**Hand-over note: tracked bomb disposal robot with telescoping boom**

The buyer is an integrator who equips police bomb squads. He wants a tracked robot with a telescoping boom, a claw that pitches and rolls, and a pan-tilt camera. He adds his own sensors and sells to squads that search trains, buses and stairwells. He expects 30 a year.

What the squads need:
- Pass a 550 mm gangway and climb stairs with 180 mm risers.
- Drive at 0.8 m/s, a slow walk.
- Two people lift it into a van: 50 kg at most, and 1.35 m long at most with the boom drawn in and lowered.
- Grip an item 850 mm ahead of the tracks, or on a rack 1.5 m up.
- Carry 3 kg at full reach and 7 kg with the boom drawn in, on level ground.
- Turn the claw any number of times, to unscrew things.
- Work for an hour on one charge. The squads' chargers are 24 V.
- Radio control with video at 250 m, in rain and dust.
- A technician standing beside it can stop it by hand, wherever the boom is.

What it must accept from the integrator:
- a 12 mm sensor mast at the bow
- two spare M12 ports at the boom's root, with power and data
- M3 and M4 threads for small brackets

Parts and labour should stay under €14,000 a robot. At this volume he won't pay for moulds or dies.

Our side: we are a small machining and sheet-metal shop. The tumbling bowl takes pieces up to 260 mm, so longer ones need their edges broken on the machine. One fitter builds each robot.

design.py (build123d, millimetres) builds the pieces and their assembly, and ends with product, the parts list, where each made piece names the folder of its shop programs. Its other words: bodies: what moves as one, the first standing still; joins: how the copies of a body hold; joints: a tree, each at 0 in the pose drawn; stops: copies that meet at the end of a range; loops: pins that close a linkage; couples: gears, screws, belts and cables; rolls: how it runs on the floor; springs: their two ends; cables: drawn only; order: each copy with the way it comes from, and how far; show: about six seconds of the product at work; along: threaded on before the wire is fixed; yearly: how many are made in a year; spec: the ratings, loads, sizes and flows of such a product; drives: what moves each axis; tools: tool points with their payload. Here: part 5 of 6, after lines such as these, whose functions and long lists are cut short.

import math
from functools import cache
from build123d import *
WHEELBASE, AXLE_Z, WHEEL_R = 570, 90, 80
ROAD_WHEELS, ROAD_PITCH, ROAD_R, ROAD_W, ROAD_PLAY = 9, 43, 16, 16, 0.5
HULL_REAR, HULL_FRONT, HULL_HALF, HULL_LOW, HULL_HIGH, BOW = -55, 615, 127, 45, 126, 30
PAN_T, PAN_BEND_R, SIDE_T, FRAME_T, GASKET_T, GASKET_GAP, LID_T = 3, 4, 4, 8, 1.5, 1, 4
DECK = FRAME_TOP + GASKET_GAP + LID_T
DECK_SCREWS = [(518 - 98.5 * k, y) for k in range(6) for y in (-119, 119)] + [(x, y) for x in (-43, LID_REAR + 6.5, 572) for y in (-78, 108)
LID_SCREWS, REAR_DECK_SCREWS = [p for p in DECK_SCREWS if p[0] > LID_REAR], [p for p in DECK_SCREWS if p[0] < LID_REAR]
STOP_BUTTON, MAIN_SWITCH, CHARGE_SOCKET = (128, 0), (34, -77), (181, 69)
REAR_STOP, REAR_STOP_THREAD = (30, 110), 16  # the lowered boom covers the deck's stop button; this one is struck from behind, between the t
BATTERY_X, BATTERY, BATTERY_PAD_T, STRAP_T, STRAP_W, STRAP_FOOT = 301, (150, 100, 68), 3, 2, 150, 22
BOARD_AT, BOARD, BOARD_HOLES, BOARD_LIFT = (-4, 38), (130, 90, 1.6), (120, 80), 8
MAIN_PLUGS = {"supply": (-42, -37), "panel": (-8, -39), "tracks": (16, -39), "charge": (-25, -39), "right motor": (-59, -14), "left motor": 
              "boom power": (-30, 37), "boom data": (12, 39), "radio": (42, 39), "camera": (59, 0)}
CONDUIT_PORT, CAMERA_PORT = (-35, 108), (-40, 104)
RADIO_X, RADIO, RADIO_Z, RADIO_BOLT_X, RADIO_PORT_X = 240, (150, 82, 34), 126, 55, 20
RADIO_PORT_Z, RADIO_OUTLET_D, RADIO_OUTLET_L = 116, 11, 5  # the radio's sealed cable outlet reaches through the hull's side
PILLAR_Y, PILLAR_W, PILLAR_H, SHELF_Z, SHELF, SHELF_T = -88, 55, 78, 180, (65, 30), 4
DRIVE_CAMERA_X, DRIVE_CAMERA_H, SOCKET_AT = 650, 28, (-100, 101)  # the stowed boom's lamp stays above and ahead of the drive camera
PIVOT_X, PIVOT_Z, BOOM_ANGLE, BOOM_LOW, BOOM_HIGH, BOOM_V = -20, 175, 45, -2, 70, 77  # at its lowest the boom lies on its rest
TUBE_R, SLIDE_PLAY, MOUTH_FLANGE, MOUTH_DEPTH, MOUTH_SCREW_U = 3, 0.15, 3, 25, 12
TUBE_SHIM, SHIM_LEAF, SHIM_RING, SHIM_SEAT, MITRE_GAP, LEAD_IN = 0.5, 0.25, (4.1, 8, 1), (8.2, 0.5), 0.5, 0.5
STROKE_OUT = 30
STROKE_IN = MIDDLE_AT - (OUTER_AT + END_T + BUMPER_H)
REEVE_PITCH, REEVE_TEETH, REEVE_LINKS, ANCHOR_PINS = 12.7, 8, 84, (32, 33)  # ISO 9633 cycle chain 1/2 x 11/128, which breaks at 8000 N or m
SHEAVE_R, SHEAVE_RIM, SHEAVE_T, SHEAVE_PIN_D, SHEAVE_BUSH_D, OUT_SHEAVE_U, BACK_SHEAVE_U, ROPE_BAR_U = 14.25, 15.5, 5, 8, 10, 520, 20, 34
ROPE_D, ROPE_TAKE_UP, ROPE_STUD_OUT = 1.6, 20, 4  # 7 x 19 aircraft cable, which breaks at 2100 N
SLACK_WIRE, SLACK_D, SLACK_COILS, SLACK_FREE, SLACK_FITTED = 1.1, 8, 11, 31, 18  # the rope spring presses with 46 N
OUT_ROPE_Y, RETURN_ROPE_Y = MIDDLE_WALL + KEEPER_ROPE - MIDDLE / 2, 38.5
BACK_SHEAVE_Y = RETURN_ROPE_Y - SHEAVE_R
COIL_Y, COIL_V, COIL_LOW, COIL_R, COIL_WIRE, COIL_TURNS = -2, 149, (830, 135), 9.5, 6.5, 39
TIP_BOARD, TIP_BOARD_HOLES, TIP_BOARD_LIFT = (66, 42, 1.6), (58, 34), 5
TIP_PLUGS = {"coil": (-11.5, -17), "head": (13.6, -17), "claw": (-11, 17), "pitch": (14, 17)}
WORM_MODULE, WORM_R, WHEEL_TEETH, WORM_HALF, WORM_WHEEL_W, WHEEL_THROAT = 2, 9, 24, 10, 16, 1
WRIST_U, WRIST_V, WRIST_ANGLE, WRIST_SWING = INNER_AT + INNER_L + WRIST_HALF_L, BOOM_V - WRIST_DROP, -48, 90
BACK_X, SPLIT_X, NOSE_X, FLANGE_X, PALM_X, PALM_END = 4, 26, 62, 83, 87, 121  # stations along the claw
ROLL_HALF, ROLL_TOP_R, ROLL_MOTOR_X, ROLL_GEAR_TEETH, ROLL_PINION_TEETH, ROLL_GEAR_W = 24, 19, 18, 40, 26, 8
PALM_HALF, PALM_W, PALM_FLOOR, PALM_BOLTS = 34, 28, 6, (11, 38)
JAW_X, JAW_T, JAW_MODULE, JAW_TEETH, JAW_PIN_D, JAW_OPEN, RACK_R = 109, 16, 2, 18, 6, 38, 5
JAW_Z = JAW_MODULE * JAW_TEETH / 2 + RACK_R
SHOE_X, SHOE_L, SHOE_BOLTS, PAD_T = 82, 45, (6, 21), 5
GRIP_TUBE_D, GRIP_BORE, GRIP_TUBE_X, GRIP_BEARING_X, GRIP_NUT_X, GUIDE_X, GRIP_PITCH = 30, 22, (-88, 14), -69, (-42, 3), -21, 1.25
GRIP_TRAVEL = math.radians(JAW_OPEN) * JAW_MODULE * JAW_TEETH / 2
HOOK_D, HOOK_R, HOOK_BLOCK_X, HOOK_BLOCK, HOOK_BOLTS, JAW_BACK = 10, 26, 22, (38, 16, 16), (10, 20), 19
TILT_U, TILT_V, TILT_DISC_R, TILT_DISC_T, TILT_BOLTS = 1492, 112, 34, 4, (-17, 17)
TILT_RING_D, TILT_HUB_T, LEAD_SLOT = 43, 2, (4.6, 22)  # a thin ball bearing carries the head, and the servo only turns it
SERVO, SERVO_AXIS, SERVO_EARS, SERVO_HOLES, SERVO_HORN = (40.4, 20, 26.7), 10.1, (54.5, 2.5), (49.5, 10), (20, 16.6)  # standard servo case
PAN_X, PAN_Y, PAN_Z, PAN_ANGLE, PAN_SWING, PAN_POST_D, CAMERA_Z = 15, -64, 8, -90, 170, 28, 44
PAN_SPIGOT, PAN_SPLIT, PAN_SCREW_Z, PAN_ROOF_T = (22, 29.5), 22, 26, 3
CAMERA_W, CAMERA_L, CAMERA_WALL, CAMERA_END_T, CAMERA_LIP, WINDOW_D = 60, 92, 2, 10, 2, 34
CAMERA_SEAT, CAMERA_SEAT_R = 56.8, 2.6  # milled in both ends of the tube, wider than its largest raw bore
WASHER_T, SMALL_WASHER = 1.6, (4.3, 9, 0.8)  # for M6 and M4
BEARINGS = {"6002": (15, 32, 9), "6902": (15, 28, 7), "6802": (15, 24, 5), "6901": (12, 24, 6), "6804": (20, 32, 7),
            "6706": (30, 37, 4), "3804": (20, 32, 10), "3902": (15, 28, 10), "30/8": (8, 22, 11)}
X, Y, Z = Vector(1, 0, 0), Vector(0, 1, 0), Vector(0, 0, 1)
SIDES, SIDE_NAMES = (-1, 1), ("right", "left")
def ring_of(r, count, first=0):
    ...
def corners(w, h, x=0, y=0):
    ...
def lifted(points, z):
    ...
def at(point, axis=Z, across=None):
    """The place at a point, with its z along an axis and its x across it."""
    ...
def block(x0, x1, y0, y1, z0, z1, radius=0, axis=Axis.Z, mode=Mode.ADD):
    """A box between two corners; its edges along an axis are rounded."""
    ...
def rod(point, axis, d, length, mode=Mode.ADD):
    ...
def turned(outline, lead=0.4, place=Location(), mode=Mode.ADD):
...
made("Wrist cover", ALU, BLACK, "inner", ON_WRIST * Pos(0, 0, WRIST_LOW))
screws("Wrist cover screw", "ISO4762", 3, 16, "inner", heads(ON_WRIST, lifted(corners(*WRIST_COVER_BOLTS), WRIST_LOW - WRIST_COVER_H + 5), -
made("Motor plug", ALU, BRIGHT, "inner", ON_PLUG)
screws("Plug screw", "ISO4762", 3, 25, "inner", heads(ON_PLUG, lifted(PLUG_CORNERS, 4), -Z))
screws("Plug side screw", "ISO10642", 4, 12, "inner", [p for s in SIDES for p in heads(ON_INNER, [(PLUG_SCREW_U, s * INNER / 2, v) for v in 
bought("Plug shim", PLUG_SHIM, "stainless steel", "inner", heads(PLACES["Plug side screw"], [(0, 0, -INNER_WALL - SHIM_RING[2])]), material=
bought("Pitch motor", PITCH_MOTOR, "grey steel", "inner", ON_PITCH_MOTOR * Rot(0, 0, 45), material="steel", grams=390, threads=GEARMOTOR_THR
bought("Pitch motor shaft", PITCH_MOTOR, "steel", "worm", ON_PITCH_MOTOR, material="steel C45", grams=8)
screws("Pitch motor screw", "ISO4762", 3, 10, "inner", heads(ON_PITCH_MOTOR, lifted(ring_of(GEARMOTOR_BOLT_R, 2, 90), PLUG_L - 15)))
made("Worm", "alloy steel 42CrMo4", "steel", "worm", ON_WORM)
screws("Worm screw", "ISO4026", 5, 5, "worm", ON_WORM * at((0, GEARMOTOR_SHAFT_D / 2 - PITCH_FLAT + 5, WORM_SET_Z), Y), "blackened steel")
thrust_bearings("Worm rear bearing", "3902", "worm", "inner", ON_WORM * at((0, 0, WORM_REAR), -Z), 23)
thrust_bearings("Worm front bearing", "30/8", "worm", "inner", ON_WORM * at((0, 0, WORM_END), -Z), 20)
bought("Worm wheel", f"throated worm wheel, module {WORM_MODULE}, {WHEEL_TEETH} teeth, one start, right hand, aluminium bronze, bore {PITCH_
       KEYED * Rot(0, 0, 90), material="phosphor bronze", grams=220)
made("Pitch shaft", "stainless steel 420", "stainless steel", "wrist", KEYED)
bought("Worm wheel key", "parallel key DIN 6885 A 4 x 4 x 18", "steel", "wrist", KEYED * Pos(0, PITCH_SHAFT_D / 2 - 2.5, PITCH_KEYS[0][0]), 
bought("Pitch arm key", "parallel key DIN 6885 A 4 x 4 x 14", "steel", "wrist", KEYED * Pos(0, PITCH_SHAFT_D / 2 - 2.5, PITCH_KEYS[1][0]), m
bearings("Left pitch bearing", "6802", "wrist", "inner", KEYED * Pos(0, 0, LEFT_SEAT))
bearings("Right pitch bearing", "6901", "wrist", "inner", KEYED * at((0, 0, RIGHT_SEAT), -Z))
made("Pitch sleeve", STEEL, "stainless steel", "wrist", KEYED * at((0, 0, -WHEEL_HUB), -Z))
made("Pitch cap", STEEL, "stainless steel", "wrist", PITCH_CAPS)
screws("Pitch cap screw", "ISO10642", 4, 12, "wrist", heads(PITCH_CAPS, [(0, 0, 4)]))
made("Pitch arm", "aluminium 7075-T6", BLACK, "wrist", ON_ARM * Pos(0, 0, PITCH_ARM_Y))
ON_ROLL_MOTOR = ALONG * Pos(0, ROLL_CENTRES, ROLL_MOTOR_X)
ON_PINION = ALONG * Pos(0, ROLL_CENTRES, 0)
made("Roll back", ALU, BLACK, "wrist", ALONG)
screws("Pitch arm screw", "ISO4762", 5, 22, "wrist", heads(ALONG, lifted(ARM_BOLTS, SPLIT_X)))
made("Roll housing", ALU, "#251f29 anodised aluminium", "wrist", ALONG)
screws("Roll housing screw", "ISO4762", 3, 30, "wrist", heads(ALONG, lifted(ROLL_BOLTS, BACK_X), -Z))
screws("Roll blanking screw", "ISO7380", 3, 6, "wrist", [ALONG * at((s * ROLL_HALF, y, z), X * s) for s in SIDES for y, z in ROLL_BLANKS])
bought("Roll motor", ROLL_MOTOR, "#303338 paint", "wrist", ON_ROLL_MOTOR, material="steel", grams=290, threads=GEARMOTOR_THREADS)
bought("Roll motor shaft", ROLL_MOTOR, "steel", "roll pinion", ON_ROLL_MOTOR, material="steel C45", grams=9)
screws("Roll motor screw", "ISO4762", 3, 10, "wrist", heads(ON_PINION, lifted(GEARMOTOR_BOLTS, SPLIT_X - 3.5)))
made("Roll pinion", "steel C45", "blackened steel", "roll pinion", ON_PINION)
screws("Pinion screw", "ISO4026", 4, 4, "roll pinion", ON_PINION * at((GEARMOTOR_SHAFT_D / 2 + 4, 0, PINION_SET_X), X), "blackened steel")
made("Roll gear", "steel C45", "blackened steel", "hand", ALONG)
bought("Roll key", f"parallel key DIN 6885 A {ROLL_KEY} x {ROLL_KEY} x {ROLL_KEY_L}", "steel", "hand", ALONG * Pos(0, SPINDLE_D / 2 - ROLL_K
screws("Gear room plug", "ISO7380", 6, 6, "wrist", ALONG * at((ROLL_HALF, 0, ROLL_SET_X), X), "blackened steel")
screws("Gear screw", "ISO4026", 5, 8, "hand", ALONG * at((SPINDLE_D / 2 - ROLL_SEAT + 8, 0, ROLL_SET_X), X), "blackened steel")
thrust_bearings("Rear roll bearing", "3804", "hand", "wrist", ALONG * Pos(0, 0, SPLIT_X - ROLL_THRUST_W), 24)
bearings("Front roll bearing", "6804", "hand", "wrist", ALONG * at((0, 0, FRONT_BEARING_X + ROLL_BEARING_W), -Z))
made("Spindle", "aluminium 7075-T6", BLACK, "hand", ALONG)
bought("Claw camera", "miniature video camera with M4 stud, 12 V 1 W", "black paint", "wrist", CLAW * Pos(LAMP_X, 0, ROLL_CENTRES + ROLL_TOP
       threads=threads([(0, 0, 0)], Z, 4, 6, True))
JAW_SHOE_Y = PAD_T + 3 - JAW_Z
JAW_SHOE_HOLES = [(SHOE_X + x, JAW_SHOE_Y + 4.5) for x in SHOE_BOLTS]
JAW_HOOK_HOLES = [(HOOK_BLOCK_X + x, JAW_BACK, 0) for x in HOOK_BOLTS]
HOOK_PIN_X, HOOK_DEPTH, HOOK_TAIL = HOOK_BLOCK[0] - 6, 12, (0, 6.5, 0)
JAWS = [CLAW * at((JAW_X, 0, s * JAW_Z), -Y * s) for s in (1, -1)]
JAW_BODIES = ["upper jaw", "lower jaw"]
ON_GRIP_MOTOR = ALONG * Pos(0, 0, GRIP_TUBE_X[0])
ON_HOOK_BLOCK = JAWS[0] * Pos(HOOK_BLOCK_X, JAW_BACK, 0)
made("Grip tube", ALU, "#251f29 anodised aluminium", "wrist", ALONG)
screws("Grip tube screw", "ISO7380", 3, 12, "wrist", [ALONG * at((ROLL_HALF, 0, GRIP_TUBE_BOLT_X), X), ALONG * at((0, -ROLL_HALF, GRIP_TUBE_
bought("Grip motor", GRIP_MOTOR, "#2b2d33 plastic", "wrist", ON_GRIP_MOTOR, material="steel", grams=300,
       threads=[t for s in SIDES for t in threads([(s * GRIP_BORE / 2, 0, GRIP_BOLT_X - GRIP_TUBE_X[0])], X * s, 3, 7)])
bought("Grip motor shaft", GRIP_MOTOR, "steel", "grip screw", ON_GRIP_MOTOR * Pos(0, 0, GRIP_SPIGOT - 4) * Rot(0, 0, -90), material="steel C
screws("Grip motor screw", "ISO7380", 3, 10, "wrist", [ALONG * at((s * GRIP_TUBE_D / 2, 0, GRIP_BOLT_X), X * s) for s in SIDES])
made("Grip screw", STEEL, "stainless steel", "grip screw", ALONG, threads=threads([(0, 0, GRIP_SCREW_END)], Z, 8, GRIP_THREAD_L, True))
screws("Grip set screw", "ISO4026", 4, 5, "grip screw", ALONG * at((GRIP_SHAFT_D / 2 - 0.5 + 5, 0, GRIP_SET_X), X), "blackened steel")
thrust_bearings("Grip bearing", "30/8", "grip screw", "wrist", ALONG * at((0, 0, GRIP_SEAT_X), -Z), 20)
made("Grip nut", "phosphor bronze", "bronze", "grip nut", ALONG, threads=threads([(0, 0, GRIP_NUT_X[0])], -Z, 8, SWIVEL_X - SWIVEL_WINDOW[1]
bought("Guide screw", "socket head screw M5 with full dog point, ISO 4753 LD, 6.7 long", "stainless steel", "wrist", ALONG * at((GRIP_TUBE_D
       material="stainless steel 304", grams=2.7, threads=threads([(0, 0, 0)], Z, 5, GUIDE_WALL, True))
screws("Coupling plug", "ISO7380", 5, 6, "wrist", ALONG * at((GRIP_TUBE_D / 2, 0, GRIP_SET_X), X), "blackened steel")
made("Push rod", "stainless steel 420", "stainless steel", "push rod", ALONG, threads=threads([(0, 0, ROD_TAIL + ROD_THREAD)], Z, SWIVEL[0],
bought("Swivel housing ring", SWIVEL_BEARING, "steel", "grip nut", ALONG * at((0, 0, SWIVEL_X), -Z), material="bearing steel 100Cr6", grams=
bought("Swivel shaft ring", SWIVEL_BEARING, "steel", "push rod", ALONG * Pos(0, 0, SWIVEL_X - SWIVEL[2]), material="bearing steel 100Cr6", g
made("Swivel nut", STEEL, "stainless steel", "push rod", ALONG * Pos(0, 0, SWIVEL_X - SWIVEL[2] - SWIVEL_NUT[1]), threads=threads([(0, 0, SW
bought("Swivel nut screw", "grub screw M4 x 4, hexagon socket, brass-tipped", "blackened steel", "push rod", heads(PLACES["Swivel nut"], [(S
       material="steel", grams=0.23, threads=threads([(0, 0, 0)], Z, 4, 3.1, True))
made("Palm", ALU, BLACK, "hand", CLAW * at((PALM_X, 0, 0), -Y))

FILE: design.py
screws("Palm screw", "ISO4762", 4, 10, "hand", heads(ALONG, lifted(corners(*PALM_BOLTS), FLANGE_X), -Z))
made("Jaw pin", STEEL, "stainless steel", "hand", heads(CLAW, [(JAW_X, -PALM_W / 2, s * JAW_Z) for s in SIDES], Y))
bought("Jaw pin washer", "ISO7089 M4", "stainless steel", "hand", heads(PLACES["Jaw pin"], [(0, 0, PALM_W)]))
screws("Jaw pin screw", "ISO7380", 4, 6, "hand", heads(PLACES["Jaw pin"], [(0, 0, PALM_W + SMALL_WASHER[2])]))
made("Jaw", "aluminium 7075-T6", BLACK, JAW_BODIES, JAWS)
made("Jaw shoe", ALU, BRIGHT, JAW_BODIES, heads(JAWS, [(SHOE_X, JAW_SHOE_Y, 0)]))
screws("Shoe screw", "ISO7380", 3, 8, JAW_BODIES, [p for jaw in JAWS for s in SIDES for p in heads(jaw, lifted(JAW_SHOE_HOLES, s * (JAW_T / 2 + 2.5)), Z * s)], "blackened steel")
made("Jaw pad", "rubber NBR", "black rubber", JAW_BODIES, heads(JAWS, [(SHOE_X, JAW_SHOE_Y - 3, 0)]))
made("Hook block", ALU, BRIGHT, "upper jaw", ON_HOOK_BLOCK)
screws("Hook block screw", "ISO4762", 3, 16, "upper jaw", heads(JAWS[0], [(x, y + HOOK_BLOCK[2] - 5, 0) for x, y, _ in JAW_HOOK_HOLES], Y))
screws("Hook tail screw", "ISO4762", 3, 4, "upper jaw", ON_HOOK_BLOCK * at(HOOK_TAIL, -X))
made("Hook", "mild steel S235", "black paint", "upper jaw", ON_HOOK_BLOCK * Pos(HOOK_BLOCK[0] - HOOK_DEPTH, HOOK_BLOCK[2] / 2, 0))
bought("Hook pin", "ball detent pin 4 x 16 with pull ring", "stainless steel", "upper jaw", ON_HOOK_BLOCK * Pos(HOOK_PIN_X, HOOK_BLOCK[2] / 2, HOOK_BLOCK[1] / 2), material="stainless steel 304", grams=4)


# ================================================================ camera head
SERVO_MIDDLE = SERVO_AXIS - SERVO[0] / 2
SERVO_BOLTS = corners(*SERVO_HOLES, SERVO_MIDDLE)
SERVO_LEAD = (SERVO_AXIS - SERVO[0], 0, -18)
HORN_BOLTS, SERVO_CASE_BOLTS = [(x, 0) for x in (-7, 7)], lifted(corners(14, 14), -SERVO[2])
ON_TILT = BOOM * at((TILT_U, -WRIST_HALF, TILT_V), -Y)
ON_TILT_SERVO = ON_TILT * Pos(0, 0, -SERVO_EARS[1])
HEAD = ON_TILT_SERVO * Rot(0, 0, -BOOM_ANGLE) * Pos(0, 0, SERVO_HORN[1])
HEAD_Y = -WRIST_HALF + SERVO_EARS[1] - SERVO_HORN[1]
PAN_DEPTH, HEAD_W, LAMP_AT = HEAD_Y - PAN_Y, 44, (16, -12)
ON_PAN_SERVO = HEAD * at((PAN_X, PAN_Z, PAN_DEPTH), Y)
ON_PAN = ON_PAN_SERVO * Rot(0, 0, PAN_ANGLE)
POST_FOOT, POST_TOP = SERVO_HORN[1] - 4, CAMERA_Z - PAN_Z
TILT_BORE, TILT_BEARING_D, TILT_BEARING_W = BEARINGS["6706"]
TILT_SEAT_D = TILT_BEARING_D - 0.02  # a light press fit
TILT_RING_TOP = SERVO_HORN[1] - SERVO_EARS[1] - 0.5
PAN_SCREWS = [((0, s * PAN_POST_D / 2, PAN_SCREW_Z), Y * s) for s in SIDES]
ON_CAMERA = ON_PAN * Pos(0, 0, POST_TOP + CAMERA_W / 2)
POST_BOLTS = [(x, 0) for x in (-6, 6)]
CAMERA_SCREW_X, CAMERA_SCREW_Y, CAMERA_SOCKET_AT = CAMERA_L / 2 - 4, (-22.5, 22.5), (16, 16)
CRADLE_X, CRADLE_T, FACE_SCREW_R = -14, 12, 25
END_SCREWS = [((end * CAMERA_SCREW_X, y, s * CAMERA_W / 2), Z * s) for end, s in ((-1, -1), (-1, 1), (1, -1)) for y in CAMERA_SCREW_Y]
CRADLE_SCREWS = [((CRADLE_X, y, CAMERA_W / 2), Z) for y in CAMERA_SCREW_Y] + [((CRADLE_X, -CAMERA_W / 2, z), -Y) for z in (-8, 0, 8)]


def make_servo():
    with BuildPart() as servo:
        block(SERVO_AXIS - SERVO[0], SERVO_AXIS, -SERVO[1] / 2, SERVO[1] / 2, -SERVO[2], 10, 2)
        block(SERVO_MIDDLE - SERVO_EARS[0] / 2, SERVO_MIDDLE + SERVO_EARS[0] / 2, -9, 9, 0, SERVO_EARS[1])
        rod((0, 0, 10), Z, 13, 1.6)
        holes([(0, 0, 11.6)], Z, (6, 4))
        holes(lifted(SERVO_BOLTS, SERVO_EARS[1]), Z, (3.4, SERVO_EARS[1]))
        turned(stepped(-SERVO[2] - 1.5, (6, -SERVO[2] - 1), (13, -SERVO[2])), 0.3)  # the cap over its rear bearing
        holes(SERVO_CASE_BOLTS, -Z, (3, 7))
    return servo.part


def make_servo_horn():
    with BuildPart() as horn:
        turned(stepped(7.6, (5.9, SERVO_HORN[1] - 4), (SERVO_HORN[0], SERVO_HORN[1])), 0.3)
        holes(lifted(HORN_BOLTS, SERVO_HORN[1]), Z, (3, 4))
    return horn.part


def servo_window(plane, depth):
    with BuildSketch(plane) as window:
        with Locations((SERVO_MIDDLE, 0)):
            RectangleRounded(SERVO[0] + 1.6, SERVO[1] + 1.6, 3.2)
    extrude(window.sketch, amount=depth, mode=Mode.SUBTRACT)


def make_tilt_disc():
    with BuildPart() as disc:
        with BuildSketch():
            with Locations((-5, 0)):
                Circle(TILT_DISC_R + 2)
        extrude(amount=TILT_DISC_T)
        rod((0, 0, 0), Z, TILT_RING_D, TILT_RING_TOP)
        holes([(0, 0, TILT_RING_TOP)], Z, (TILT_SEAT_D, TILT_BEARING_W), (TILT_SEAT_D - 2, TILT_RING_TOP - TILT_DISC_T))
        servo_window(Plane.XY, 8)
        tapped(lifted(SERVO_BOLTS, TILT_DISC_T), Z, 3, TILT_DISC_T, True)
        clear([(u, WRIST_V + WRIST_TOP - 7 - TILT_V, TILT_DISC_T) for u in TILT_BOLTS], Z, 4, TILT_DISC_T)
    return disc.part


def make_tilt_hub():
    foot = -0.5 - TILT_BEARING_W
    with BuildPart() as hub:  # a cup over the servo's horn
        turned(stepped(foot, (TILT_BORE + JOURNAL_PRESS, -0.5), (TILT_BORE + 2, TILT_HUB_T)), 0.3)
        holes([(0, 0, foot)], -Z, (SERVO_HORN[0] + 0.1, -foot))
        clear(lifted(HORN_BOLTS, TILT_HUB_T), Z, 3, TILT_HUB_T)
    return hub.part

def make_head_block():
    with BuildPart() as head:
        block(-26, 38, -24, PAN_Z, TILT_HUB_T, HEAD_W, 4, Axis.Y)
        servo_window(Plane((PAN_X, PAN_Z, PAN_DEPTH), x_dir=X, z_dir=Y), -SERVO[2] - 2)
        block(-26, PAN_X, PAN_Z - LEAD_SLOT[1], PAN_Z, PAN_DEPTH - LEAD_SLOT[0] / 2, PAN_DEPTH + LEAD_SLOT[0] / 2, mode=Mode.SUBTRACT)  # for the servo's lead
        tapped([(PAN_X + x, PAN_Z, PAN_DEPTH + y) for x, y in SERVO_BOLTS], Y, 3, 7)
        counterbored(lifted(HORN_BOLTS, HEAD_W), Z, 3, HEAD_W - TILT_HUB_T, HEAD_W - TILT_HUB_T - 4.5)
        tapped([(*LAMP_AT, HEAD_W)], Z, 5, 6, True)
    return head.part


def make_lamp():
    with BuildPart() as lamp:
        turned([(0, -41), (11, -41), (16, -38), (18, -32), (18, 6), (19, 6), (19, 16), (15, 16), (15, 14), (0, 15)], 0.6, at((0, 0, 20), X))
        turned(stepped(-5, (5, 0), (12, 4)), 0)
    return lamp.part


def make_pan_hub():
    spigot, top = PAN_SPIGOT
    with BuildPart() as hub:  # it is screwed to the servo's horn, and the post to it
        turned(stepped(POST_FOOT, (PAN_POST_D, PAN_SPLIT), (spigot - 0.04, top)), 0.4)
        holes([(0, 0, POST_FOOT)], -Z, (SERVO_HORN[0] + 0.1, SERVO_HORN[1] - POST_FOOT))
        counterbored(lifted(HORN_BOLTS, top), Z, 3, top - SERVO_HORN[1], top - SERVO_HORN[1] - 4.5)
        for s in SIDES:
            tapped([(0, s * spigot / 2, PAN_SCREW_Z)], Y * s, 3, 6.5)
    return hub.part


def make_pan_post():
    with BuildPart() as post:
        turned(stepped(PAN_SPLIT, (PAN_POST_D, POST_TOP - 4), (32, POST_TOP)), 0.4)
        holes([(0, 0, PAN_SPLIT)], -Z, (PAN_SPIGOT[0], POST_TOP - PAN_ROOF_T - PAN_SPLIT))
        clear(lifted(POST_BOLTS, POST_TOP), Z, 3, PAN_ROOF_T)
        for point, axis in PAN_SCREWS:
            clear([point], axis, 3, 4)
    return post.part


def make_camera_tube():
    half, inside, seat, deep = CAMERA_W / 2, CAMERA_W / 2 - CAMERA_WALL, CAMERA_SEAT / 2, CAMERA_END_T - CAMERA_LIP + 0.5
    with BuildPart() as tube:
        block(-CAMERA_L / 2, CAMERA_L / 2, -half, half, -half, half)
        block(-CAMERA_L / 2, CAMERA_L / 2, -inside, inside, -inside, inside, mode=Mode.SUBTRACT)
        for s in SIDES:
            block(*sorted((s * CAMERA_L / 2, s * (CAMERA_L / 2 - deep))), -seat, seat, -seat, seat, CAMERA_SEAT_R, Axis.X, Mode.SUBTRACT)
        for point, axis in END_SCREWS + CRADLE_SCREWS:
            clear([point], axis, 3, CAMERA_WALL)
        clear(lifted(POST_BOLTS, -half), -Z, 3, CAMERA_WALL)
    return tube.part


def camera_end(end, sides):
    """A plug for the camera's tube: its lip lies beyond z = 0."""
    half, inside = CAMERA_W / 2, CAMERA_SEAT / 2 - 0.08
    block(-inside, inside, -inside, inside, CAMERA_LIP - CAMERA_END_T, 0, CAMERA_SEAT_R + 0.4)
    chamfer(end.edges().group_by(Axis.Z)[0], LEAD_IN)
    block(-half, half, -half, half, 0, CAMERA_LIP, 0.5)
    for s in sides:
        tapped([(x, s * inside, -4) for x in CAMERA_SCREW_Y], Y * s, 3, 6)


def make_camera_front():
    with BuildPart() as front:
        camera_end(front, [-1])
        tapped(lifted(ring_of(FACE_SCREW_R, 4), CAMERA_LIP), Z, 3, 5)
        holes([(0, 0, CAMERA_LIP)], Z, (WINDOW_D + 0.2, 3), (WINDOW_D - 4, CAMERA_END_T))
    return front.part


def make_camera_back():
    with BuildPart() as back:
        camera_end(back, SIDES)
        holes([(*CAMERA_SOCKET_AT, CAMERA_LIP)], Z, (12, CAMERA_END_T))
    return back.part


def make_camera_module():
    floor, reach = CAMERA_WALL - CAMERA_W / 2, CAMERA_W / 2 - CAMERA_WALL - 0.03
    with BuildPart() as module:
        block(-32, 26, -21, 21, floor, 19, 2)
        block(CRADLE_X - CRADLE_T / 2, CRADLE_X + CRADLE_T / 2, -reach, reach, -14, reach, 1, Axis.X)
        turned([(0, 26), (14, 26), (14, CAMERA_L / 2 - 3), (11, CAMERA_L / 2 - 3), (0, CAMERA_L / 2 - 5)], 0.4, at((0, 0, 0), X))
        holes(lifted(POST_BOLTS, floor), -Z, (3, 6))
        for point, axis in CRADLE_SCREWS:
            holes([point], axis, (3, CAMERA_WALL + 6))
    return module.part


SERVO_NAME = "sealed servo actuator, standard case, 6 to 7.4 V, 360 degrees, 2 N m, with round horn"
CAMERA_FRONT, CAMERA_BACK = ON_CAMERA * at((CAMERA_L / 2, 0, 0), X), ON_CAMERA * at((-CAMERA_L / 2, 0, 0), -X, -Y)
CAMERA_SOCKET = CAMERA_BACK * Pos(*CAMERA_SOCKET_AT, CAMERA_LIP)
made("Tilt disc", ALU, BLACK, "inner", ON_TILT)
screws("Tilt disc screw", "ISO7380", 4, 10, "inner", heads(ON_WRIST * Pos(0, -TILT_DISC_T, 0), TILT_HOLES, -Y))
bought("Servo", SERVO_NAME, "black plastic", ["inner", "head"], [ON_TILT_SERVO, ON_PAN_SERVO], material="PA6-GF30", grams=58, threads=threads(SERVO_CASE_BOLTS, -Z, 3, 7))

screws("Servo case screw", "ISO7380", 3, 6, ["inner", "head"], heads(PLACES["Servo"], SERVO_CASE_BOLTS, -Z))
bought("Servo horn", SERVO_NAME, BRIGHT, ["head", "camera"], [ON_TILT_SERVO * Rot(0, 0, -BOOM_ANGLE), ON_PAN], material="aluminium", grams=4, threads=threads(lifted(HORN_BOLTS, SERVO_HORN[1]), Z, 3, 4))
screws("Tilt servo screw", "ISO4762", 3, 6, "inner", heads(ON_TILT_SERVO, lifted(SERVO_BOLTS, 0), -Z))
special_bearings("Tilt bearing", "thin-section", "6706", "head", "inner", ON_TILT * Pos(0, 0, TILT_RING_TOP - TILT_BEARING_W), 7)
made("Tilt hub", ALU, BRIGHT, "head", HEAD)
made("Head block", ALU, BLACK, "head", HEAD)
screws("Horn screw", "ISO4762", 3, 10, "head", heads(HEAD, lifted(HORN_BOLTS, TILT_HUB_T + 4.5)))
screws("Pan servo screw", "ISO4762", 3, 8, "head", heads(ON_PAN_SERVO, lifted(SERVO_BOLTS, SERVO_EARS[1])))
bought("Lamp", "LED spot lamp with M5 stud, 12 V 3 W, IP67", "#24262b paint", "head", HEAD * Pos(*LAMP_AT, HEAD_W), material="aluminium", grams=70, threads=threads([(0, 0, 0)], Z, 5, 5, True))
made("Pan hub", ALU, BRIGHT, "camera", ON_PAN)
screws("Pan hub screw", "ISO4762", 3, 8, "camera", heads(ON_PAN, lifted(HORN_BOLTS, SERVO_HORN[1] + 4.5)))
made("Pan post", ALU, BRIGHT, "camera", ON_PAN)
screws("Pan post screw", "ISO7380", 3, 8, "camera", [ON_PAN * at(*screw) for screw in PAN_SCREWS])
made("Camera tube", ALU, BLACK, "camera", ON_CAMERA)
screws("Camera foot screw", "ISO4762", 3, 10, "camera", heads(ON_PAN, lifted(POST_BOLTS, POST_TOP - PAN_ROOF_T), -Z))
bought("Camera module", "zoom video camera block in its cradle, 10x, 12 V 3 W, serial control", "grey steel", "camera", ON_CAMERA, material="ABS", grams=140,
       threads=threads(lifted(POST_BOLTS, CAMERA_WALL - CAMERA_W / 2), -Z, 3, 6) + [t for p, axis in CRADLE_SCREWS for t in threads([Vector(p) - axis * CAMERA_WALL], axis, 3, 6)])
made("Camera front", ALU, BLACK, "camera", CAMERA_FRONT)
made("Camera back", ALU, BLACK, "camera", CAMERA_BACK)
screws("Camera screw", "ISO7380", 3, 6, "camera", [ON_CAMERA * at(*screw) for screw in END_SCREWS + CRADLE_SCREWS])
screws("Camera face screw", "ISO7380", 3, 4, "camera", heads(CAMERA_FRONT, lifted(ring_of(FACE_SCREW_R, 4), CAMERA_LIP)), "blackened steel")
bought("Camera window", f"glass window {WINDOW_D} x 3", "#5a6f96 clear glass", "camera", CAMERA_FRONT * Pos(0, 0, CAMERA_LIP - 3), material="glass", grams=7)
bought("Camera socket", "M12 panel socket, 12 poles", "nickel", "camera", CAMERA_SOCKET, material="brass", grams=10, threads=SOCKET_THREADS)
bought("Camera plug", "M12 cable plug, straight, 12 poles", "black plastic", "camera", CAMERA_SOCKET, material="PA6", grams=12, threads=PLUG_THREAD)


# ================================================================ axes and drives
def point(frame, x=0, y=0, z=0):
    return (frame * Pos(x, y, z)).position


def way(frame, axis=Z):
    return point(frame, *axis) - frame.position


def listed(vector):
    return [round(v, 4) for v in vector]


def copies(name, *numbers):
    return [f"{name}-{k}" for k in numbers or range(1, len(PLACES[name]) + 1)]


def hinge(name, on, moves, place, axis=None, span=None, **more):
    return {"name": name, "type": "hinge", "on": on, "moves": moves, "at": listed(place.position), "axis": listed(axis or way(place)), **({"range": list(span)} if span else {}), **more}


def slide(name, on, moves, place, axis, span, **more):
    return {**hinge(name, on, moves, place, axis, span, **more), "type": "slide"}


def follows(joint, drive, follower, driver, **how):
    return {"follows": joint, "drive": drive, "between": [follower, driver], **how}


ALONG_BOOM, ALONG_CLAW = way(BOOM, X), way(CLAW, X)
MM_A_DEGREE = math.radians(JAW_MODULE * JAW_TEETH / 2)
EXTENSION, WINCH_FEED = (-STROKE_IN, STROKE_OUT), REEVE_PITCH * REEVE_TEETH / 360
JOINTS, COUPLES = [], []
for s, side in enumerate(SIDE_NAMES):
    track, belt, driver = f"{side} track", f"Track-{s + 1}", f"Wheel sprocket-{2 * s + 1}"
    wheels = [(f"{side} front wheel", f"{side} front axle", "Wheel sprocket", 2 * s + 1), (f"{side} idler", f"{side} idler", "Idler", s)]
    wheels += [(body, body, "Road wheel", k) for k, body in enumerate(ROAD_BODIES) if body.startswith(side)]
    JOINTS += [hinge(track, "hull", f"{side} rear axle", PLACES["Wheel sprocket"][2 * s], Y), hinge(f"{side} motor", "hull", MOTOR_BODIES[s], MOUNTS[s], Y)]
    JOINTS += [hinge(name, "hull", body, PLACES[piece][k], Y) for name, body, piece, k in wheels]
    COUPLES += [follows(f"{side} motor", track, f"Motor sprocket-{s + 1}", f"Axle sprocket-{s + 1}", belt=f"{side.title()} chain-1")]
    COUPLES += [follows(name, track, f"{piece}-{k + 1}", driver, belt=belt) for name, _, piece, k in wheels]
JOINTS += [
    hinge("shoulder", "hull", "boom", BOOM, -Y, (BOOM_LOW - BOOM_ANGLE, BOOM_HIGH - BOOM_ANGLE)),
    hinge("lift swing", "hull", "lift case", ON_LIFT, -Y),
    slide("lift stroke", "lift case", "lift rod", ON_LIFT, LIFT_WAY, (LIFT_ENDS[0] - LIFT_SPAN - 0.1, LIFT_ENDS[1] - LIFT_SPAN + 0.1)),
    slide("extension", "boom", "middle", ON_MIDDLE, ALONG_BOOM, EXTENSION),
    slide("inner extension", "middle", "inner", ON_INNER, ALONG_BOOM, EXTENSION),
    hinge("winch", "boom", "winch shaft", ON_REEVE, Y),
    hinge("chain idler", "boom", "chain idler", PLACES["Idler sprocket"][0], Y),
    hinge("out sheave", "middle", "out sheave", SHEAVES[0]),
    hinge("return sheave", "middle", "return sheave", SHEAVES[1]),
    # With the boom under 5 degrees and within 40 of right in, the controller stops the claw 35 degrees up, short of where the grip motor would meet the bow.
    hinge("wrist pitch", "inner", "wrist", ON_WRIST, -Y, (-WRIST_SWING - WRIST_ANGLE, WRIST_SWING - WRIST_ANGLE)),
    hinge("worm", "inner", "worm", ON_WORM),
    hinge("wrist roll", "wrist", "hand", ALONG),
    hinge("roll pinion", "wrist", "roll pinion", ON_PINION),
    hinge("grip", "hand", "upper jaw", JAWS[0], span=(0, JAW_OPEN)),
    hinge("lower jaw", "hand", "lower jaw", JAWS[1], span=(0, JAW_OPEN)),
    slide("push rod", "wrist", "grip nut", ALONG, ALONG_CLAW, (0, GRIP_TRAVEL)),
    hinge("swivel", "grip nut", "push rod", ALONG),
    hinge("grip screw", "wrist", "grip screw", ALONG),
    hinge("camera tilt", "inner", "head", HEAD, span=(-60, 60)),
    hinge("camera pan", "head", "camera", ON_PAN, span=(-PAN_SWING - PAN_ANGLE, PAN_SWING - PAN_ANGLE)),
]
COUPLES += [
    follows("winch", "extension", "Winch sprocket-1", "Chain anchor-1", belt="Boom chain-1", ratio=1 / WINCH_FEED),
    follows("chain idler", "winch", "Idler sprocket-1", "Winch sprocket-1", belt="Boom chain-1"),
    {"follows": "inner extension", "drive": "extension", "ratio": 1, "cable": True},
    follows("worm", "wrist pitch", "Worm-1", "Worm wheel-1", ratio=WHEEL_TEETH),
    follows("roll pinion", "wrist roll", "Roll pinion-1", "Roll gear-1", ratio=-ROLL_GEAR_TEETH / ROLL_PINION_TEETH),
    follows("push rod", "grip", "Push rod-1", "Jaw-1", ratio=MM_A_DEGREE),
    follows("lower jaw", "push rod", "Jaw-2", "Push rod-1", ratio=1 / MM_A_DEGREE),
    follows("grip screw", "push rod", "Grip screw-1", "Grip nut-1", ratio=-360 / GRIP_PITCH),
]
STOPS = [
    {"joint": "extension", "at": -STROKE_IN, "between": ["Middle tube-1", "End bumper-1"]},
    {"joint": "extension", "at": STROKE_OUT, "between": [copies("Middle pad")[-1], "Outer mouth-1"]},
]
# Peaks are what the drivers' current limits allow.
# While the boom is out, the controller holds the tracks to 0.2 m/s, or 139 degrees a second, since a dead stop from full speed could tip the robot.
DRIVES = [
    *[{"joint": f"{side} track", "by": [f"Track motor-{s + 1}", f"Track motor shaft-{s + 1}"], "rated": 13, "peak": 25, "speed": 660, "brake": True} for s, side in enumerate(SIDE_NAMES)],
    # The actuator's 2500 N act on a lever of 69 at the top of the range, of 90 when level, and of 92 to 100 from 5 to 50 degrees; that torque stands as the peak
    # With 3 kg full out it pulls 1680 N with the boom level, and holds 1670 N in a stop of 0.5 g with the boom at its highest.
    {"joint": "shoulder", "by": ["Lift case-1", "Lift rod-1"], "rated": 170, "peak": 230, "speed": 6, "brake": True},
    # The tip moves twice as fast. Level and full out with 3 kg, with the side pull of chain and rope and the loss in sheave and idler, the chain needs
    # 960 N on clean acetal (0.2) and 1270 N on dusty (0.25); the winch's 24 N m pull through up to 0.28. At its peak a rope bears 760 N.
    {"joint": "extension", "by": ["Winch gearbox-1", "Winch shaft-1"], "rated": 1440, "peak": 1520, "speed": 25, "brake": True},
    # The greased worm (0.1) passes half of the motor's 2.8 N m x 24, and still 20 N m at 0.25.
    {"joint": "wrist pitch", "by": ["Pitch motor-1", "Pitch motor shaft-1"], "rated": 20, "peak": 23, "speed": 20, "brake": True},
    {"joint": "wrist roll", "by": ["Roll motor-1", "Roll motor shaft-1"], "rated": 8, "peak": 11, "speed": 60},
    {"joint": "grip", "by": ["Grip motor-1", "Grip motor shaft-1"], "rated": 15.5, "peak": 16, "speed": 10, "brake": True},  # 150 N at the pads
    {"joint": "camera tilt", "by": ["Servo-1", "Servo horn-1"], "rated": 1, "peak": 2, "speed": 45},
    {"joint": "camera pan", "by": ["Servo-2", "Servo horn-2"], "rated": 1, "peak": 2, "speed": 45},
]


def joined(how, name, *others):
    """Each copy of a piece with the nearest copy of others on the same body."""
    place = lambda copy: PLACES[copy.rsplit("-", 1)[0]][int(copy.rsplit("-", 1)[1]) - 1].position
    mates = [mate for other in others for mate in copies(other)]
    return [[copy, min((m for m in mates if BODY_OF[m] == BODY_OF[copy]), key=lambda m: (place(m) - place(copy)).length), how] for copy in copies(name)]


JOINS = [join for how, pairs in {
    "weld": [("Right hull side", "Hull pan"), ("Left hull side", "Hull pan"), ("Deck frame", "Hull pan"), ("Deck frame", "Right hull side"), ("Deck frame", "Left hull side")],
    "press": [("Axle seal", "Axle housing"), ("Beam bush", "Beam"), ("Road wheel bush", "Road wheel"), ("Idler bearing outer ring", "Idler"),
              ("Battery stop stud", "Hull pan"), ("Strap stud", "Hull pan"), ("Tray stud", "Hull pan"), ("Winch nut", "Outer tube"), ("Junction foot nut", "Outer tube"),
              ("Tip foot nut", "Inner tube"), ("Coil gland", "Coiled cable"),
              ("Pivot dowel", "Shoulder base"), ("Shoulder bush", "Pivot block"), ("Middle pad", "Middle tube"), ("Inner pad", "Inner tube"), ("Rope bar", "Inner tube"), ("Sheave pin", "Middle tube"),
              ("Sheave bush", "Sheave"), ("Sheave stub", "Rope keeper"), ("Sheave pin", "Rope keeper"),
              ("Jaw pin", "Palm"), ("Axle bearing inner ring", "Axle"), ("Worm rear bearing inner ring", "Worm"), ("Worm front bearing outer ring", "Wrist housing"),
              ("Rear roll bearing inner ring", "Spindle"), ("Front roll bearing inner ring", "Spindle"), ("Grip bearing inner ring", "Grip screw"), ("Grip bearing outer ring", "Grip tube"),
              ("Tilt bearing inner ring", "Tilt hub"), ("Tilt bearing outer ring", "Tilt disc"), ("Left pitch bearing outer ring", "Wrist housing"), ("Right pitch bearing outer ring", "Wrist housing")],
    "snap": [("Shoulder circlip", "Shoulder pin"), ("Lift circlip", "Lift pin"), ("Housing circlip", "Axle housing"), ("Hook pin", "Hook block"), ("Hook pin", "Hook")],
    "glue": [("Battery pad", "Hull pan"), ("Jaw pad", "Jaw shoe"), ("Camera window", "Camera front"), ("Tail toe", "Tail side"), ("Tail skid", "Tail side")],
}.items() for pair in pairs for join in joined(how, *pair)]
for mouth, strips in (("Outer", copies("Rope mouth") + copies("Outer mouth")), ("Middle", copies("Middle mouth"))):
    inserts = copies(f"{mouth} mouth insert")
    JOINS += [[insert, strips[k * len(strips) // len(inserts)], "press"] for k, insert in enumerate(inserts)]


# ================================================================ cables
def cable(d, finish, *runs):
    """A cable through runs of (body, frame, points); it heads from the point before to the point after, or straight on where two lie as close as in a tie."""
    stops = [(body, point(frame, *p)) for body, frame, *points in runs for p in points]
    legs = [(p - stops[max(k - 1, 0)][1], stops[min(k + 1, len(stops) - 1)][1] - p) for k, (_, p) in enumerate(stops)]
    headings = [next((leg for leg in pair if 0 < leg.length < 2.5), pair[0] + pair[1]).normalized() for pair in legs]
    return {"d": d, "finish": finish, "through": [[body, listed(p), listed(heading)] for (body, p), heading in zip(stops, headings)]}


def in_hull(*points):
    return "hull", HERE, *points


def main_plug(name):
    return "hull", ON_BOARD, *[(*MAIN_PLUGS[name], BOARD_LIFT + BOARD[2] + z) for z in (2, 16)]


def tip_plug(name):
    return "inner", ON_TIP_BOX, *[(*TIP_PLUGS[name], TIP_FLOOR + TIP_BOARD_LIFT + TIP_BOARD[2] + z) for z in (2, 9)]


def half_turn(centre, across, ahead):
    return [Vector(centre) + across * math.cos(math.radians(a)) * SHEAVE_R + ahead * math.sin(math.radians(a)) * SHEAVE_R for a in range(0, 181, 45)]


RED, LEAD, ROPE = "red plastic", "black rubber", "stainless steel"
OVER = DECK - LID_T - 7  # the height at which leads pass over batteries and motors
POLES = [(BATTERY_X + BATTERY[0] / 2, side * 88) for side in SIDES]
RADIO_PORT = (RADIO_X - RADIO_PORT_X, HULL_HALF - RADIO_OUTLET_L, RADIO_PORT_Z)
ELBOW = PLACES["Conduit elbow"][0]
CONDUIT_GLAND = PLACES["Conduit gland"][0]
CONDUIT_RUN = [("hull", ELBOW, (0, 22, 36), (0, 29, 43)), in_hull((-135, -34, 146), (-190, -32, 146), (-228, -28, 166)),
               ("boom", HERE, (-228, -24, 204), (-190, -18, 243), (-135, -12, 274)), ("boom", CONDUIT_GLAND, (0, 0, 36), (0, 0, 18))]

# Rails:
#   Battery, 24 V, 50 A fuse: two lithium iron phosphate batteries in parallel, each with its protection board.
#   Live, 24 V: from the holder's 5 A fuse through a 4 A fuse on the main board and the main switch; it stays on in a stop. The charge socket feeds in through a diode and the same 4 A fuse.
#   Stop loop, 24 V: from the live rail through both stop buttons in series. It feeds the contactor's coil and both track brakes, each over a switch of the controller's.
#     A stop button so closes the brakes by wire, even while the rolling motors hold the drive rail up.
#   Drive, 24 V: from the 50 A fuse through the contactor. It feeds the track driver, and through a 15 A fuse on the main board all other motors, the pitch brake and the servos.
#   To the tip: the drive rail through a 4 A fuse and the live rail through a 1 A fuse, both on the main board, so that no core or contact of the coiled cable bears over 1.4 A.
#   From the live rail: 12 V, 2 A and 5 V, 1 A on the main board, and 12 V and 5 V, 1 A each, on the tip board, for radio, cameras, lamp and logic.
#   From the drive rail: 6.5 V, 2 A on the tip board, for the servos.
# Loads:
#   Track motors, 25 A peak each: track driver, a two-core lead each.  Their brakes (0.25 A, from the stop loop) and encoders: main board, a six-core lead each.
#   Lift actuator, 3.2 A, with potentiometer and end switches, and winch motor, 5.3 A, with absolute encoder: boom harness, junction box, a plug of 6 A each.
#     Each has a 40 milliohm bridge on the main board, on thermal vias into the ground plane; the bridges themselves limit the current, to 3.4 and 5.6 A.
#   Pitch motor, 2 A, with its brake, 0.2 A, grip motor, 1.5 A, and roll motor, 1.1 A, each with an absolute encoder: bridges on the tip board, which runs two at a time and keeps their sum under 4 A.
#     The coiled cable has three cores for the drive rail, one for the live rail, four for the return, two for RS-485 and a pair for video.
#   Camera servos, lamp, claw camera and zoom camera with its serial line: tip board, which puts one of these cameras on the video pair.
#   Root camera: junction box, boom harness.  Drive camera: main board, whose video switch and amplifier feed the radio.
#   Stop buttons: main board, one lead to the deck's and on to the rear one.  Antenna: a coaxial lead from the radio, beside the boom harness.
CABLES = [
    *[cable(4, RED, in_hull((x, y, 108), (x + 14, y, 108), (x + 34, y * 0.5 - 10, 108)), ("hull", ON_FUSE, (-44, side * 3, 16), (-24, side * 3, 14))) for side, (x, y) in zip(SIDES, POLES)],
    cable(4, LEAD, in_hull((*POLES[0], 96), (390, -88, 96), (430, -76, 104), (472, -68, 106)), ("hull", ON_DRIVER, (27, -3, 32), (27, -3, 20))),
    cable(4, LEAD, in_hull((*POLES[1], 96), (388, 88, 96), (398, 50, 98), (420, -30, 108), (470, -54, 110)), ("hull", ON_DRIVER, (27, 4, 34), (27, 4, 20))),
    cable(4, RED, ("hull", ON_FUSE, (24, 0, 14), (40, 0, 16)), ("hull", ON_CONTACTOR, (-6, 26, 42), (0, 13, 50), (0, 8, 38))),
    cable(4, RED, ("hull", ON_CONTACTOR, (0, -8, 38), (-6, -8, 50), (-26, -2, 50)), ("hull", ON_DRIVER, (27, 11, 34), (27, 11, 20))),
    cable(4, RED, main_plug("supply"), in_hull((446, -8, 104), (486, -26, 104)), ("hull", ON_CONTACTOR, (-26, 14, 30), (-16, 10, 28))),
    cable(3, LEAD, main_plug("tracks"), in_hull((492, -20, 98)), ("hull", ON_DRIVER, (27, 20, 30), (27, 20, 20))),
    cable(3, LEAD, main_plug("panel"), in_hull((480, -10, 112), (510, -24, 100)), ("hull", ON_CONTACTOR, (8, 26, 22), (8, 17, 20))),
    cable(3, LEAD, main_plug("panel"), in_hull((440, 0, 118), (385, 0, OVER), (210, 0, OVER), (150, 0, OVER), (STOP_BUTTON[0] + 6, 0, OVER - 3))),
    cable(3, LEAD, in_hull((STOP_BUTTON[0] - 6, 0, OVER - 3), (106, 12, 122), (70, 24, 118), (0, *REAR_STOP), (HULL_REAR + 24, *REAR_STOP))),
    cable(3, LEAD, main_plug("panel"), in_hull((446, -12, 118), (385, -12, OVER), (210, -12, OVER), (140, -22, OVER), (104, -48, 121), (70, -70, 118), (MAIN_SWITCH[0] + 6, MAIN_SWITCH[1], DECK - 15))),
    cable(2.5, RED, main_plug("supply"), in_hull((440, -6, 104), (470, -16, 104)), ("hull", ON_FUSE, (36, -4, 26), (24, -4, 18))),
    cable(3, LEAD, main_plug("supply"), in_hull((440, -20, 106), (464, -44, 112)), ("hull", ON_DRIVER, (24, 7, 36), (27, 4, 20))),
    cable(4, LEAD, main_plug("charge"), in_hull((428, 20, 112), (404, 62, 120), (372, 69, OVER), (210, 69, OVER), (CHARGE_SOCKET[0] + 6, CHARGE_SOCKET[1], OVER - 3))),
    cable(6, LEAD, ("hull", ON_DRIVER, (27, -12, 20), (27, -12, 34)), in_hull((460, -70, 118), (385, -62, OVER), (215, -62, OVER), (150, -50, OVER), (122, 20, OVER), (MOTOR_X[0], 36, AXLE_Z + 27))),
    cable(6, LEAD, ("hull", ON_DRIVER, (27, -20, 20), (27, -20, 34)), in_hull((460, -80, 118), (385, -71, OVER), (215, -71, OVER), (186, -60, OVER), (MOTOR_X[1], -44, AXLE_Z + 27))),
    cable(4, LEAD, main_plug("right motor"), in_hull((404, 26, 116), (380, 40, OVER), (215, 44, OVER), (140, 56, OVER), (116, 74, 122), (MOTOR_X[0], 79, AXLE_Z + 20))),
    cable(4, LEAD, main_plug("left motor"), in_hull((404, 46, 116), (380, 30, OVER), (230, 14, OVER), (212, -20, 116), (208, -70, 108), (MOTOR_X[1] + 20, -79, AXLE_Z + 4))),
    cable(5, LEAD, main_plug("radio"), in_hull((490, 92, 108), (420, 106, 106), (372, 111, 106), (250, 110, 106), (226, 107, 112), (RADIO_PORT[0], 115, RADIO_PORT[2]), RADIO_PORT)),
    cable(5, LEAD, main_plug("camera"), in_hull((556, 10, 104), (584, -34, 104), (604, *CAMERA_PORT), (HULL_FRONT + 20, *CAMERA_PORT), (654, -40, 122), (648, -36, 176), (636, -42, 202),
                                                 *[(DRIVE_CAMERA_X - 17, PILLAR_Y + y, SHELF_Z + DRIVE_CAMERA_H) for y in (31, 19)])),
    *[cable(d, LEAD, start, ("hull", Pos(0, y, z), (380, 56, OVER), (300, 20, OVER), (215, -32, OVER), (124, -35, 126), (94, -35, 118.5), (40, -35, 110), (-30, *CONDUIT_PORT)),
            ("hull", ELBOW, (y, z, -9), (y, z, 10)), *CONDUIT_RUN, ("boom", CONDUIT_GLAND, (y * 0.9, z, -5)), end)
      for d, y, z, start, end in (
          (6.5, -2.6, 0, main_plug("boom power"), ("boom", ON_JUNCTION, (-20, -9, 15))), (5, 3.3, 0, main_plug("boom data"), ("boom", ON_JUNCTION, (-20, -3, 15))),
          (2.5, 1, 4, in_hull((*RADIO_PORT[:2], RADIO_PORT[2] + 3.6), (224, 113, 121), (250, 112, 120), (384, 106, 120), (402, 80, 124)), ("boom", ON_JUNCTION, (0, -12, 36), (18, -20, 44), ANTENNA_PORT)))],
    cable(18, "black plastic", *CONDUIT_RUN),
    cable(5, LEAD, ("boom", JUNCTION_PLUGS[0], (0, 0, 36), (0, 0, 50)), ("boom", TUBES, (120, -104, 52), (160, -96, 36), (196, -86, 30), (206, -83, 15))),
    # The actuator's lead hangs in a free loop outside its case, and bends on 25 or more over the shoulder's whole range.
    cable(5, LEAD, ("boom", JUNCTION_PLUGS[1], (0, 0, 36), (0, 0, 50)), ("boom", TUBES, (111, 116, 67)), ("lift case", ON_LIFT, (80, -6, 58), (56, -34, 54), (30, -29, 52), (20, -20, 52))),
    cable(3, LEAD, ("boom", ON_STALK, (-11.5, 0, ROOT_CAMERA_H + 2), (-22, 4, ROOT_CAMERA_H - 2), (-34, 12, 36), (-42, 12, 2)), ("boom", ON_JUNCTION * at(STALK_PORT, -X), (0, 0, 24), (0, 0, -5)),
          ("boom", ON_JUNCTION, (-24, 8, 38), (-14, 4, 19))),
    *[cable(3, LEAD, ("boom", port, (0, 0, -5), (0, 0, -14)), ("boom", ON_JUNCTION, (x, y, 30), (x, y / 2, 19)))
      for port, x, y in ((JUNCTION_PLUGS[0], -8, -10), (JUNCTION_PLUGS[1], -3, 10), (JUNCTION_PLUGS[2], 14, 10), (JUNCTION_PLUGS[3], 8, 4))],
    cable(COIL_WIRE, LEAD, ("boom", ON_JUNCTION * at(COIL_PORT, X), (0, 0, 6), (0, 0, -5)), ("boom", ON_JUNCTION, (24, -4, 24), (16, -5, 16))),
    *[cable(3, LEAD, tip_plug(name), ("inner", port, (0, 0, -11), (0, 0, -5))) for name, port in zip(("coil", "claw", "head"), ON_TIP_SOCKETS)],
    cable(4, LEAD, tip_plug("pitch"), ("inner", PLACES["Tip gland"][0], (0, 0, -12), (0, 0, 0), (0, 0, 20)), ("inner", TUBES, (1428, -60, 44), (1444, -62, 18), (1442, -62, -6)),
          ("inner", PITCH_SOCKET, (0, 0, 30), (0, 0, 16), (0, 0, 0)), ("inner", TUBES, (1420, -14.5, -14.5), (1404, -12.5, -16.5), (1352, -12.5, -16.5), (1330, -9.3, -10.3))),
    cable(4, LEAD, tip_plug("head"), ("inner", PLACES["Tip gland"][1], (0, 0, -10), (0, 0, 0), (0, 0, 16)), ("inner", ON_TILT_SERVO, SERVO_LEAD)),
    cable(3, LEAD, ("inner", ON_TILT_SERVO, (-20, 10, -18), (-22, 30, -14), (-30, 46, 4)), ("head", HEAD, (-44, 22, 14), (-42, -8, PAN_DEPTH + 12)), ("head", PLACES["Lamp"][0], (-52, 0, 16), (-41, 0, 20))),
    cable(3, LEAD, ("head", PLACES["Lamp"][0], (-40, 4, 14), (-54, 4, 6)), ("head", ON_PAN_SERVO, (-56, -10, -17), (-45, 0, -18), SERVO_LEAD)),
    cable(5, LEAD, ("inner", ON_TIP_SOCKETS[2], (0, 0, 36), (0, 0, 52)), ("inner", BOOM, (1412, 8, 216), (1424, 60, 240), (1462, 116, 250)),
          ("camera", CAMERA_SOCKET, (24, 8, 124), (4, 2, 86), (0, 0, 54), (0, 0, 36))),
    cable(3, LEAD, ("camera", CAMERA_SOCKET, (0, 0, -5), (0, 0, -11)), ("camera", ON_CAMERA, (-32, -14, 14))),
    *[cable(4, LEAD, ("inner", PLACES["Claw plug"][0], *[(x, s * TWIN_LEAD / 2, 17.5) for x in (28, 38)]), *[("inner", frame, *[(s * TWIN_LEAD / 2, 0, z) for z in (-2, 0, 2)]) for frame in ON_CLAW_LOOP], end)
      for s, end in ((1, ("wrist", ON_GRIP_MOTOR, (0, 4, -44), (0, 0, -28))), (-1, ("wrist", ON_ROLL_MOTOR, (34, 0, -130), (30, 0, -96), (14, 0, -86))))],
    cable(2.5, LEAD, ("wrist", PLACES["Claw camera"][0], (0, 0, 12), (-14, 0, 12)), ("wrist", ON_ROLL_MOTOR, (0, 24, -10), (0, 19, -50), (0, 15, -84))),
    cable(ROPE_D, ROPE, ("boom", ROPE_ENDS[0], (0, 0, ADJUSTER_END)), ("middle", ON_MIDDLE, (OUT_SHEAVE_U - 8, OUT_ROPE_Y, 2 * SHEAVE_R), *half_turn((OUT_SHEAVE_U, OUT_ROPE_Y, SHEAVE_R), Z, X), (OUT_SHEAVE_U - 8, OUT_ROPE_Y, 0)),
          ("inner", ON_INNER, (ROPE_BAR_U, OUT_ROPE_Y, 0))),
    cable(ROPE_D, ROPE, ("boom", ROPE_ENDS[1], (0, 0, -MOUTH_FLANGE - MOUTH_DEPTH - 16)), ("middle", ON_MIDDLE, (BACK_SHEAVE_U + 8, RETURN_ROPE_Y, 0), *half_turn((BACK_SHEAVE_U, BACK_SHEAVE_Y, 0), Y, -X),
          (BACK_SHEAVE_U + 8, RETURN_END_Y, 0)), ("inner", ON_SPRING, (0, 0, -ROPE_BAR_D), (0, 0, SLACK_FITTED + 2.5))),
]


# ================================================================ order of assembly
def put(name, *numbers, along=Z, travel=60, then=(), also=None):
    """Steps that bring copies in along an axis of their own; then: the moves that lead further out; also: the other part of a bought unit."""
    steps = {}
    for k in numbers or range(1, len(PLACES[name]) + 1):
        out = tuple(listed(way(PLACES[name][k - 1], along)))
        steps.setdefault((out, k if also else 0), []).extend(copies(name, k) + (copies(also, k) if also else []))
    return [{"put": names, **leave(Vector(out), travel, then)} for (out, _), names in steps.items()]


def leave(out, travel, then):
    return {"path": [listed(move) for move in (out * travel, *then)]} if then else {"from": listed(out), "travel": travel}


def put_bearing(name, *numbers, **how):
    return put(f"{name} outer ring", *numbers, also=f"{name} inner ring", **how)


def put_inside(name, *numbers, **how):
    """Copies that come in through the main hatch and are then moved along the hull."""
    ahead = lambda k: X * math.copysign(170, WHEELBASE / 2 - PLACES[name][k - 1].position.X)
    return [step for k in numbers or range(1, len(PLACES[name]) + 1) for step in put(name, k, then=[ahead(k), Z * 150], **how)]


def put_on_lid(name):
    """The lid's fixings come in from the side, under the raised boom."""
    return [step for k, (_, y) in enumerate(LID_SCREWS, 1) for step in put(name, k, travel=110, then=[Y * math.copysign(300, y)])]


def first(name, number=1):
    return [{"put": copies(name, number)}]


def laid(how, *names):
    return [{"put": [copy], "in_place": how} for name in names for copy in copies(name)]


def unit(name, out, travel, *steps, then=()):
    """A group that is built aside and then put in."""
    return [{"group": name, "steps": sum(steps, [])}, {"put": [f"@{name}"], **leave(out, travel, then)}]


def nth(k, each):
    """The numbers of the k-th set of copies."""
    return range((k - 1) * each + 1, k * each + 1)


def each(count, steps):
    return [step for k in range(1, count + 1) for step in steps(k)]


def outward(k, count=2):
    return Y * SIDES[(k - 1) * 2 // count]


def bogie(k):
    seats = nth(k, 2 * ROAD_WHEELS)
    wheels = [unit(f"road wheel {n}", way(ROAD_SEATS[n - 1]), 40, first("Road wheel", n), put("Road wheel bush", n, along=-Z)) for n in seats]
    return unit(f"bogie {k}", -Z, 60, first("Rail", k), *wheels, put("Road axle", *seats))


def track_drive(k, *then):
    return unit(f"track drive {k}", -outward(k), 3, first("Motor mount", k), put("Track motor", k, along=-Z, also="Track motor shaft"), put("Track motor screw", *nth(k, 4)),
                put("Motor sprocket", k), put("Motor sprocket screw", k), then=then)


def servo(k, out):
    return unit(f"servo {k}", out, 60, [{"put": copies("Servo", k) + copies("Servo horn", k)}], put("Servo case screw", *nth(k, 4)))


def sheave(k):
    return unit(f"sheave {k}", way(SHEAVES[k - 1], -Z) if k == 1 else -ALONG_BOOM, 60, first("Sheave", k), put("Sheave bush", k))


def liner(mouth, strip, number, face, *more):
    """A mouth's strip on one face of its tube, with its inserts and shims, is slid in along the section that it guides."""
    inserts = nth(face, len(PLACES[f"{mouth} mouth insert"]) // 4)
    return unit(f"{mouth.lower()} liner {face}", ALONG_BOOM, 70, first(strip, number), put(f"{mouth} mouth insert", *inserts), *[put(f"{mouth} shim", k) for k in nth(face, 2)], *more)


ACROSS_BOOM = way(BOOM)
HULL_ORDER = sum([
    first("Hull pan"), put("Right hull side"), put("Left hull side", along=-Z), put("Deck frame"), put("Side blanking screw"),
    put("Battery stop stud", along=-Z), put("Strap stud", along=-Z), put("Tray stud", along=-Z),
    put("Mast socket", along=X), put_inside("Mast socket screw", travel=20), put("Mast clamp screw"), put("Bow gland"), put_inside("Panel nut", 4, travel=15),
    put("Axle housing"), put_inside("Housing screw", travel=25),
    put_bearing("Axle bearing", 1, 3, 5, 7), put_bearing("Axle bearing", 2, 4, 6, 8), put("Housing circlip"), put("Axle seal"), put("Axle", travel=80),
    put_inside("Rear sleeve", along=-Z, travel=35), put_inside("Front sleeve", along=-Z, travel=35),
    each(2, lambda k: put("Chain key", k, along=Y, travel=8, then=[outward(k) * -32, X * 170, Z * 150])), put_inside("Axle sprocket", along=-Z, travel=25),
    put_inside("Axle cap", 2, 4, 6, 8, travel=20), put_inside("Axle cap screw", 2, 4, 6, 8, travel=25),
    put("Standoff", along=Y), put_inside("Standoff screw", travel=40), each(2, bogie), put("Rail screw"),
    put("Radio"), put_inside("Radio screw", travel=35), put("Radio guard"), put("Guard screw"),
    put("Tail root", along=-X), put_inside("Tail root screw", travel=35), put("Conduit elbow"), put_inside("Conduit nut", travel=15),
    put("Rear stop button"), put_inside("Rear stop nut", travel=30),
    track_drive(1, X * 30, Z * 120), track_drive(2, Z * 120), put("Mount washer"), put("Mount screw"), laid("wound", "Right chain", "Left chain"),
    put("Battery stop", travel=20, then=[X * 110]), put("Battery stop nut", travel=120), put("Battery pad", travel=120), put("Battery", 1, travel=120), put("Battery", 2, travel=120),
    put("Battery strap", travel=120), put("Strap nut", travel=120), put("Tray mount", travel=120),
    unit("electrics", Z, 120, first("Tray"), put("Board post"), put("Main board"), put("Board screw"), put("Track driver"), put("Contactor"), put("Fuse holder"), put("Module screw")),
    put("Tray screw", travel=100),
    each(2, lambda k: unit(f"nose {k}", outward(k), 150, first("Tension slide", k), put("Tension nut", k), put("Tension bolt", k), put("Nose arm", k), put("Slide screw", *nth(k, 2)),
                           put("Idler axle", k), put("Idler cap", 2 * k), put("Idler cap screw", 2 * k),
                           unit(f"idler {k}", outward(k), 80, first("Idler", k), put_bearing("Idler bearing", *nth(k, 2), along=-Z)),
                           put("Idler cap", 2 * k - 1), put("Idler cap screw", 2 * k - 1))),
    put("Nose arm screw"), put("Wheel key", along=Y, travel=20),
    each(4, lambda k: unit(f"wheel {k}", outward(k, 4), 100, first("Wheel sprocket", k), put("Wheel hub", k), put("Hub screw", *nth(k, 3)), put("Wheel disc", *nth(k, 2)), put("Wheel screw", *nth(k, 6)))),
    laid("wound", "Track"),
    each(2, lambda k: unit(f"beam {k}", outward(k), 60, first("Beam", k), put("Beam bush", *nth(k, 2)))), put("Beam screw"),
    put("Axle collar"), put("Axle cap", 1, 3, 5, 7), put("Axle cap screw", 1, 3, 5, 7),

    unit("tail", -X, 60, first("Tail side"), put("Tail end bar", along=Y), put("Tail clamp bar", along=Y), put("Tail side", 2, along=-Z), put("Tail side screw"),
         put("Tail rod", along=Y, travel=220), put("Tail rod screw"), put("Tail toe", along=-Z), put("Tail skid", along=-Z)),
], [])
REAR_DECK_FIXINGS = range(len(LID_SCREWS) + 1, len(DECK_SCREWS) + 1)
DECK_ORDER = sum([
    unit("rear deck", Z, 150, first("Rear deck"), put("Main switch"), put("Panel nut", 3)),
    unit("cross tube", Z, 60, first("Cross tube"), put("Crush sleeve", 2, along=-Y), put("Crush sleeve", 1, along=-Y), put("Crush sleeve", 3, along=Y)),
    put("Cross tube screw"), put("Camera pillar"), put("Pillar screw", travel=120),
    unit("drive camera", X, 150, first("Camera shelf"), put("Drive camera"), put("Drive camera screw")), put("Shelf screw", travel=20),
    unit("shoulder", Z, 150, first("Shoulder base"), put("Pivot dowel"), put("Pivot block", along=Y), put("Pivot block screw"), put("Shoulder bush", travel=20), put("Cheek", along=Y), put("Cheek screw")),
    put("Base screw", travel=150), put("Lid washer", *REAR_DECK_FIXINGS, travel=150), put("Lid screw", *REAR_DECK_FIXINGS, travel=150),
], [])
LID_ORDER = sum([
    put("Lid gasket", travel=10, then=[Vector(10, 0, 120), Y * 300]), put_on_lid("Lid shim"),
    unit("lid", Z, 22, first("Deck lid"), put("Lid blanking screw"), put("Stop button"), put("Charge socket"), put("Panel nut", 1, 2), put("Boom rest", along=Y), put("Rest screw"), put("Carrying handle", along=Y), put("Handle screw"), put("Bumper"),
         put("Deck post"), put("Post washer"), put("Post screw"), then=[Vector(10, 0, 110), Y * 300]),
    put_on_lid("Lid washer"), put_on_lid("Lid screw"),
], [])
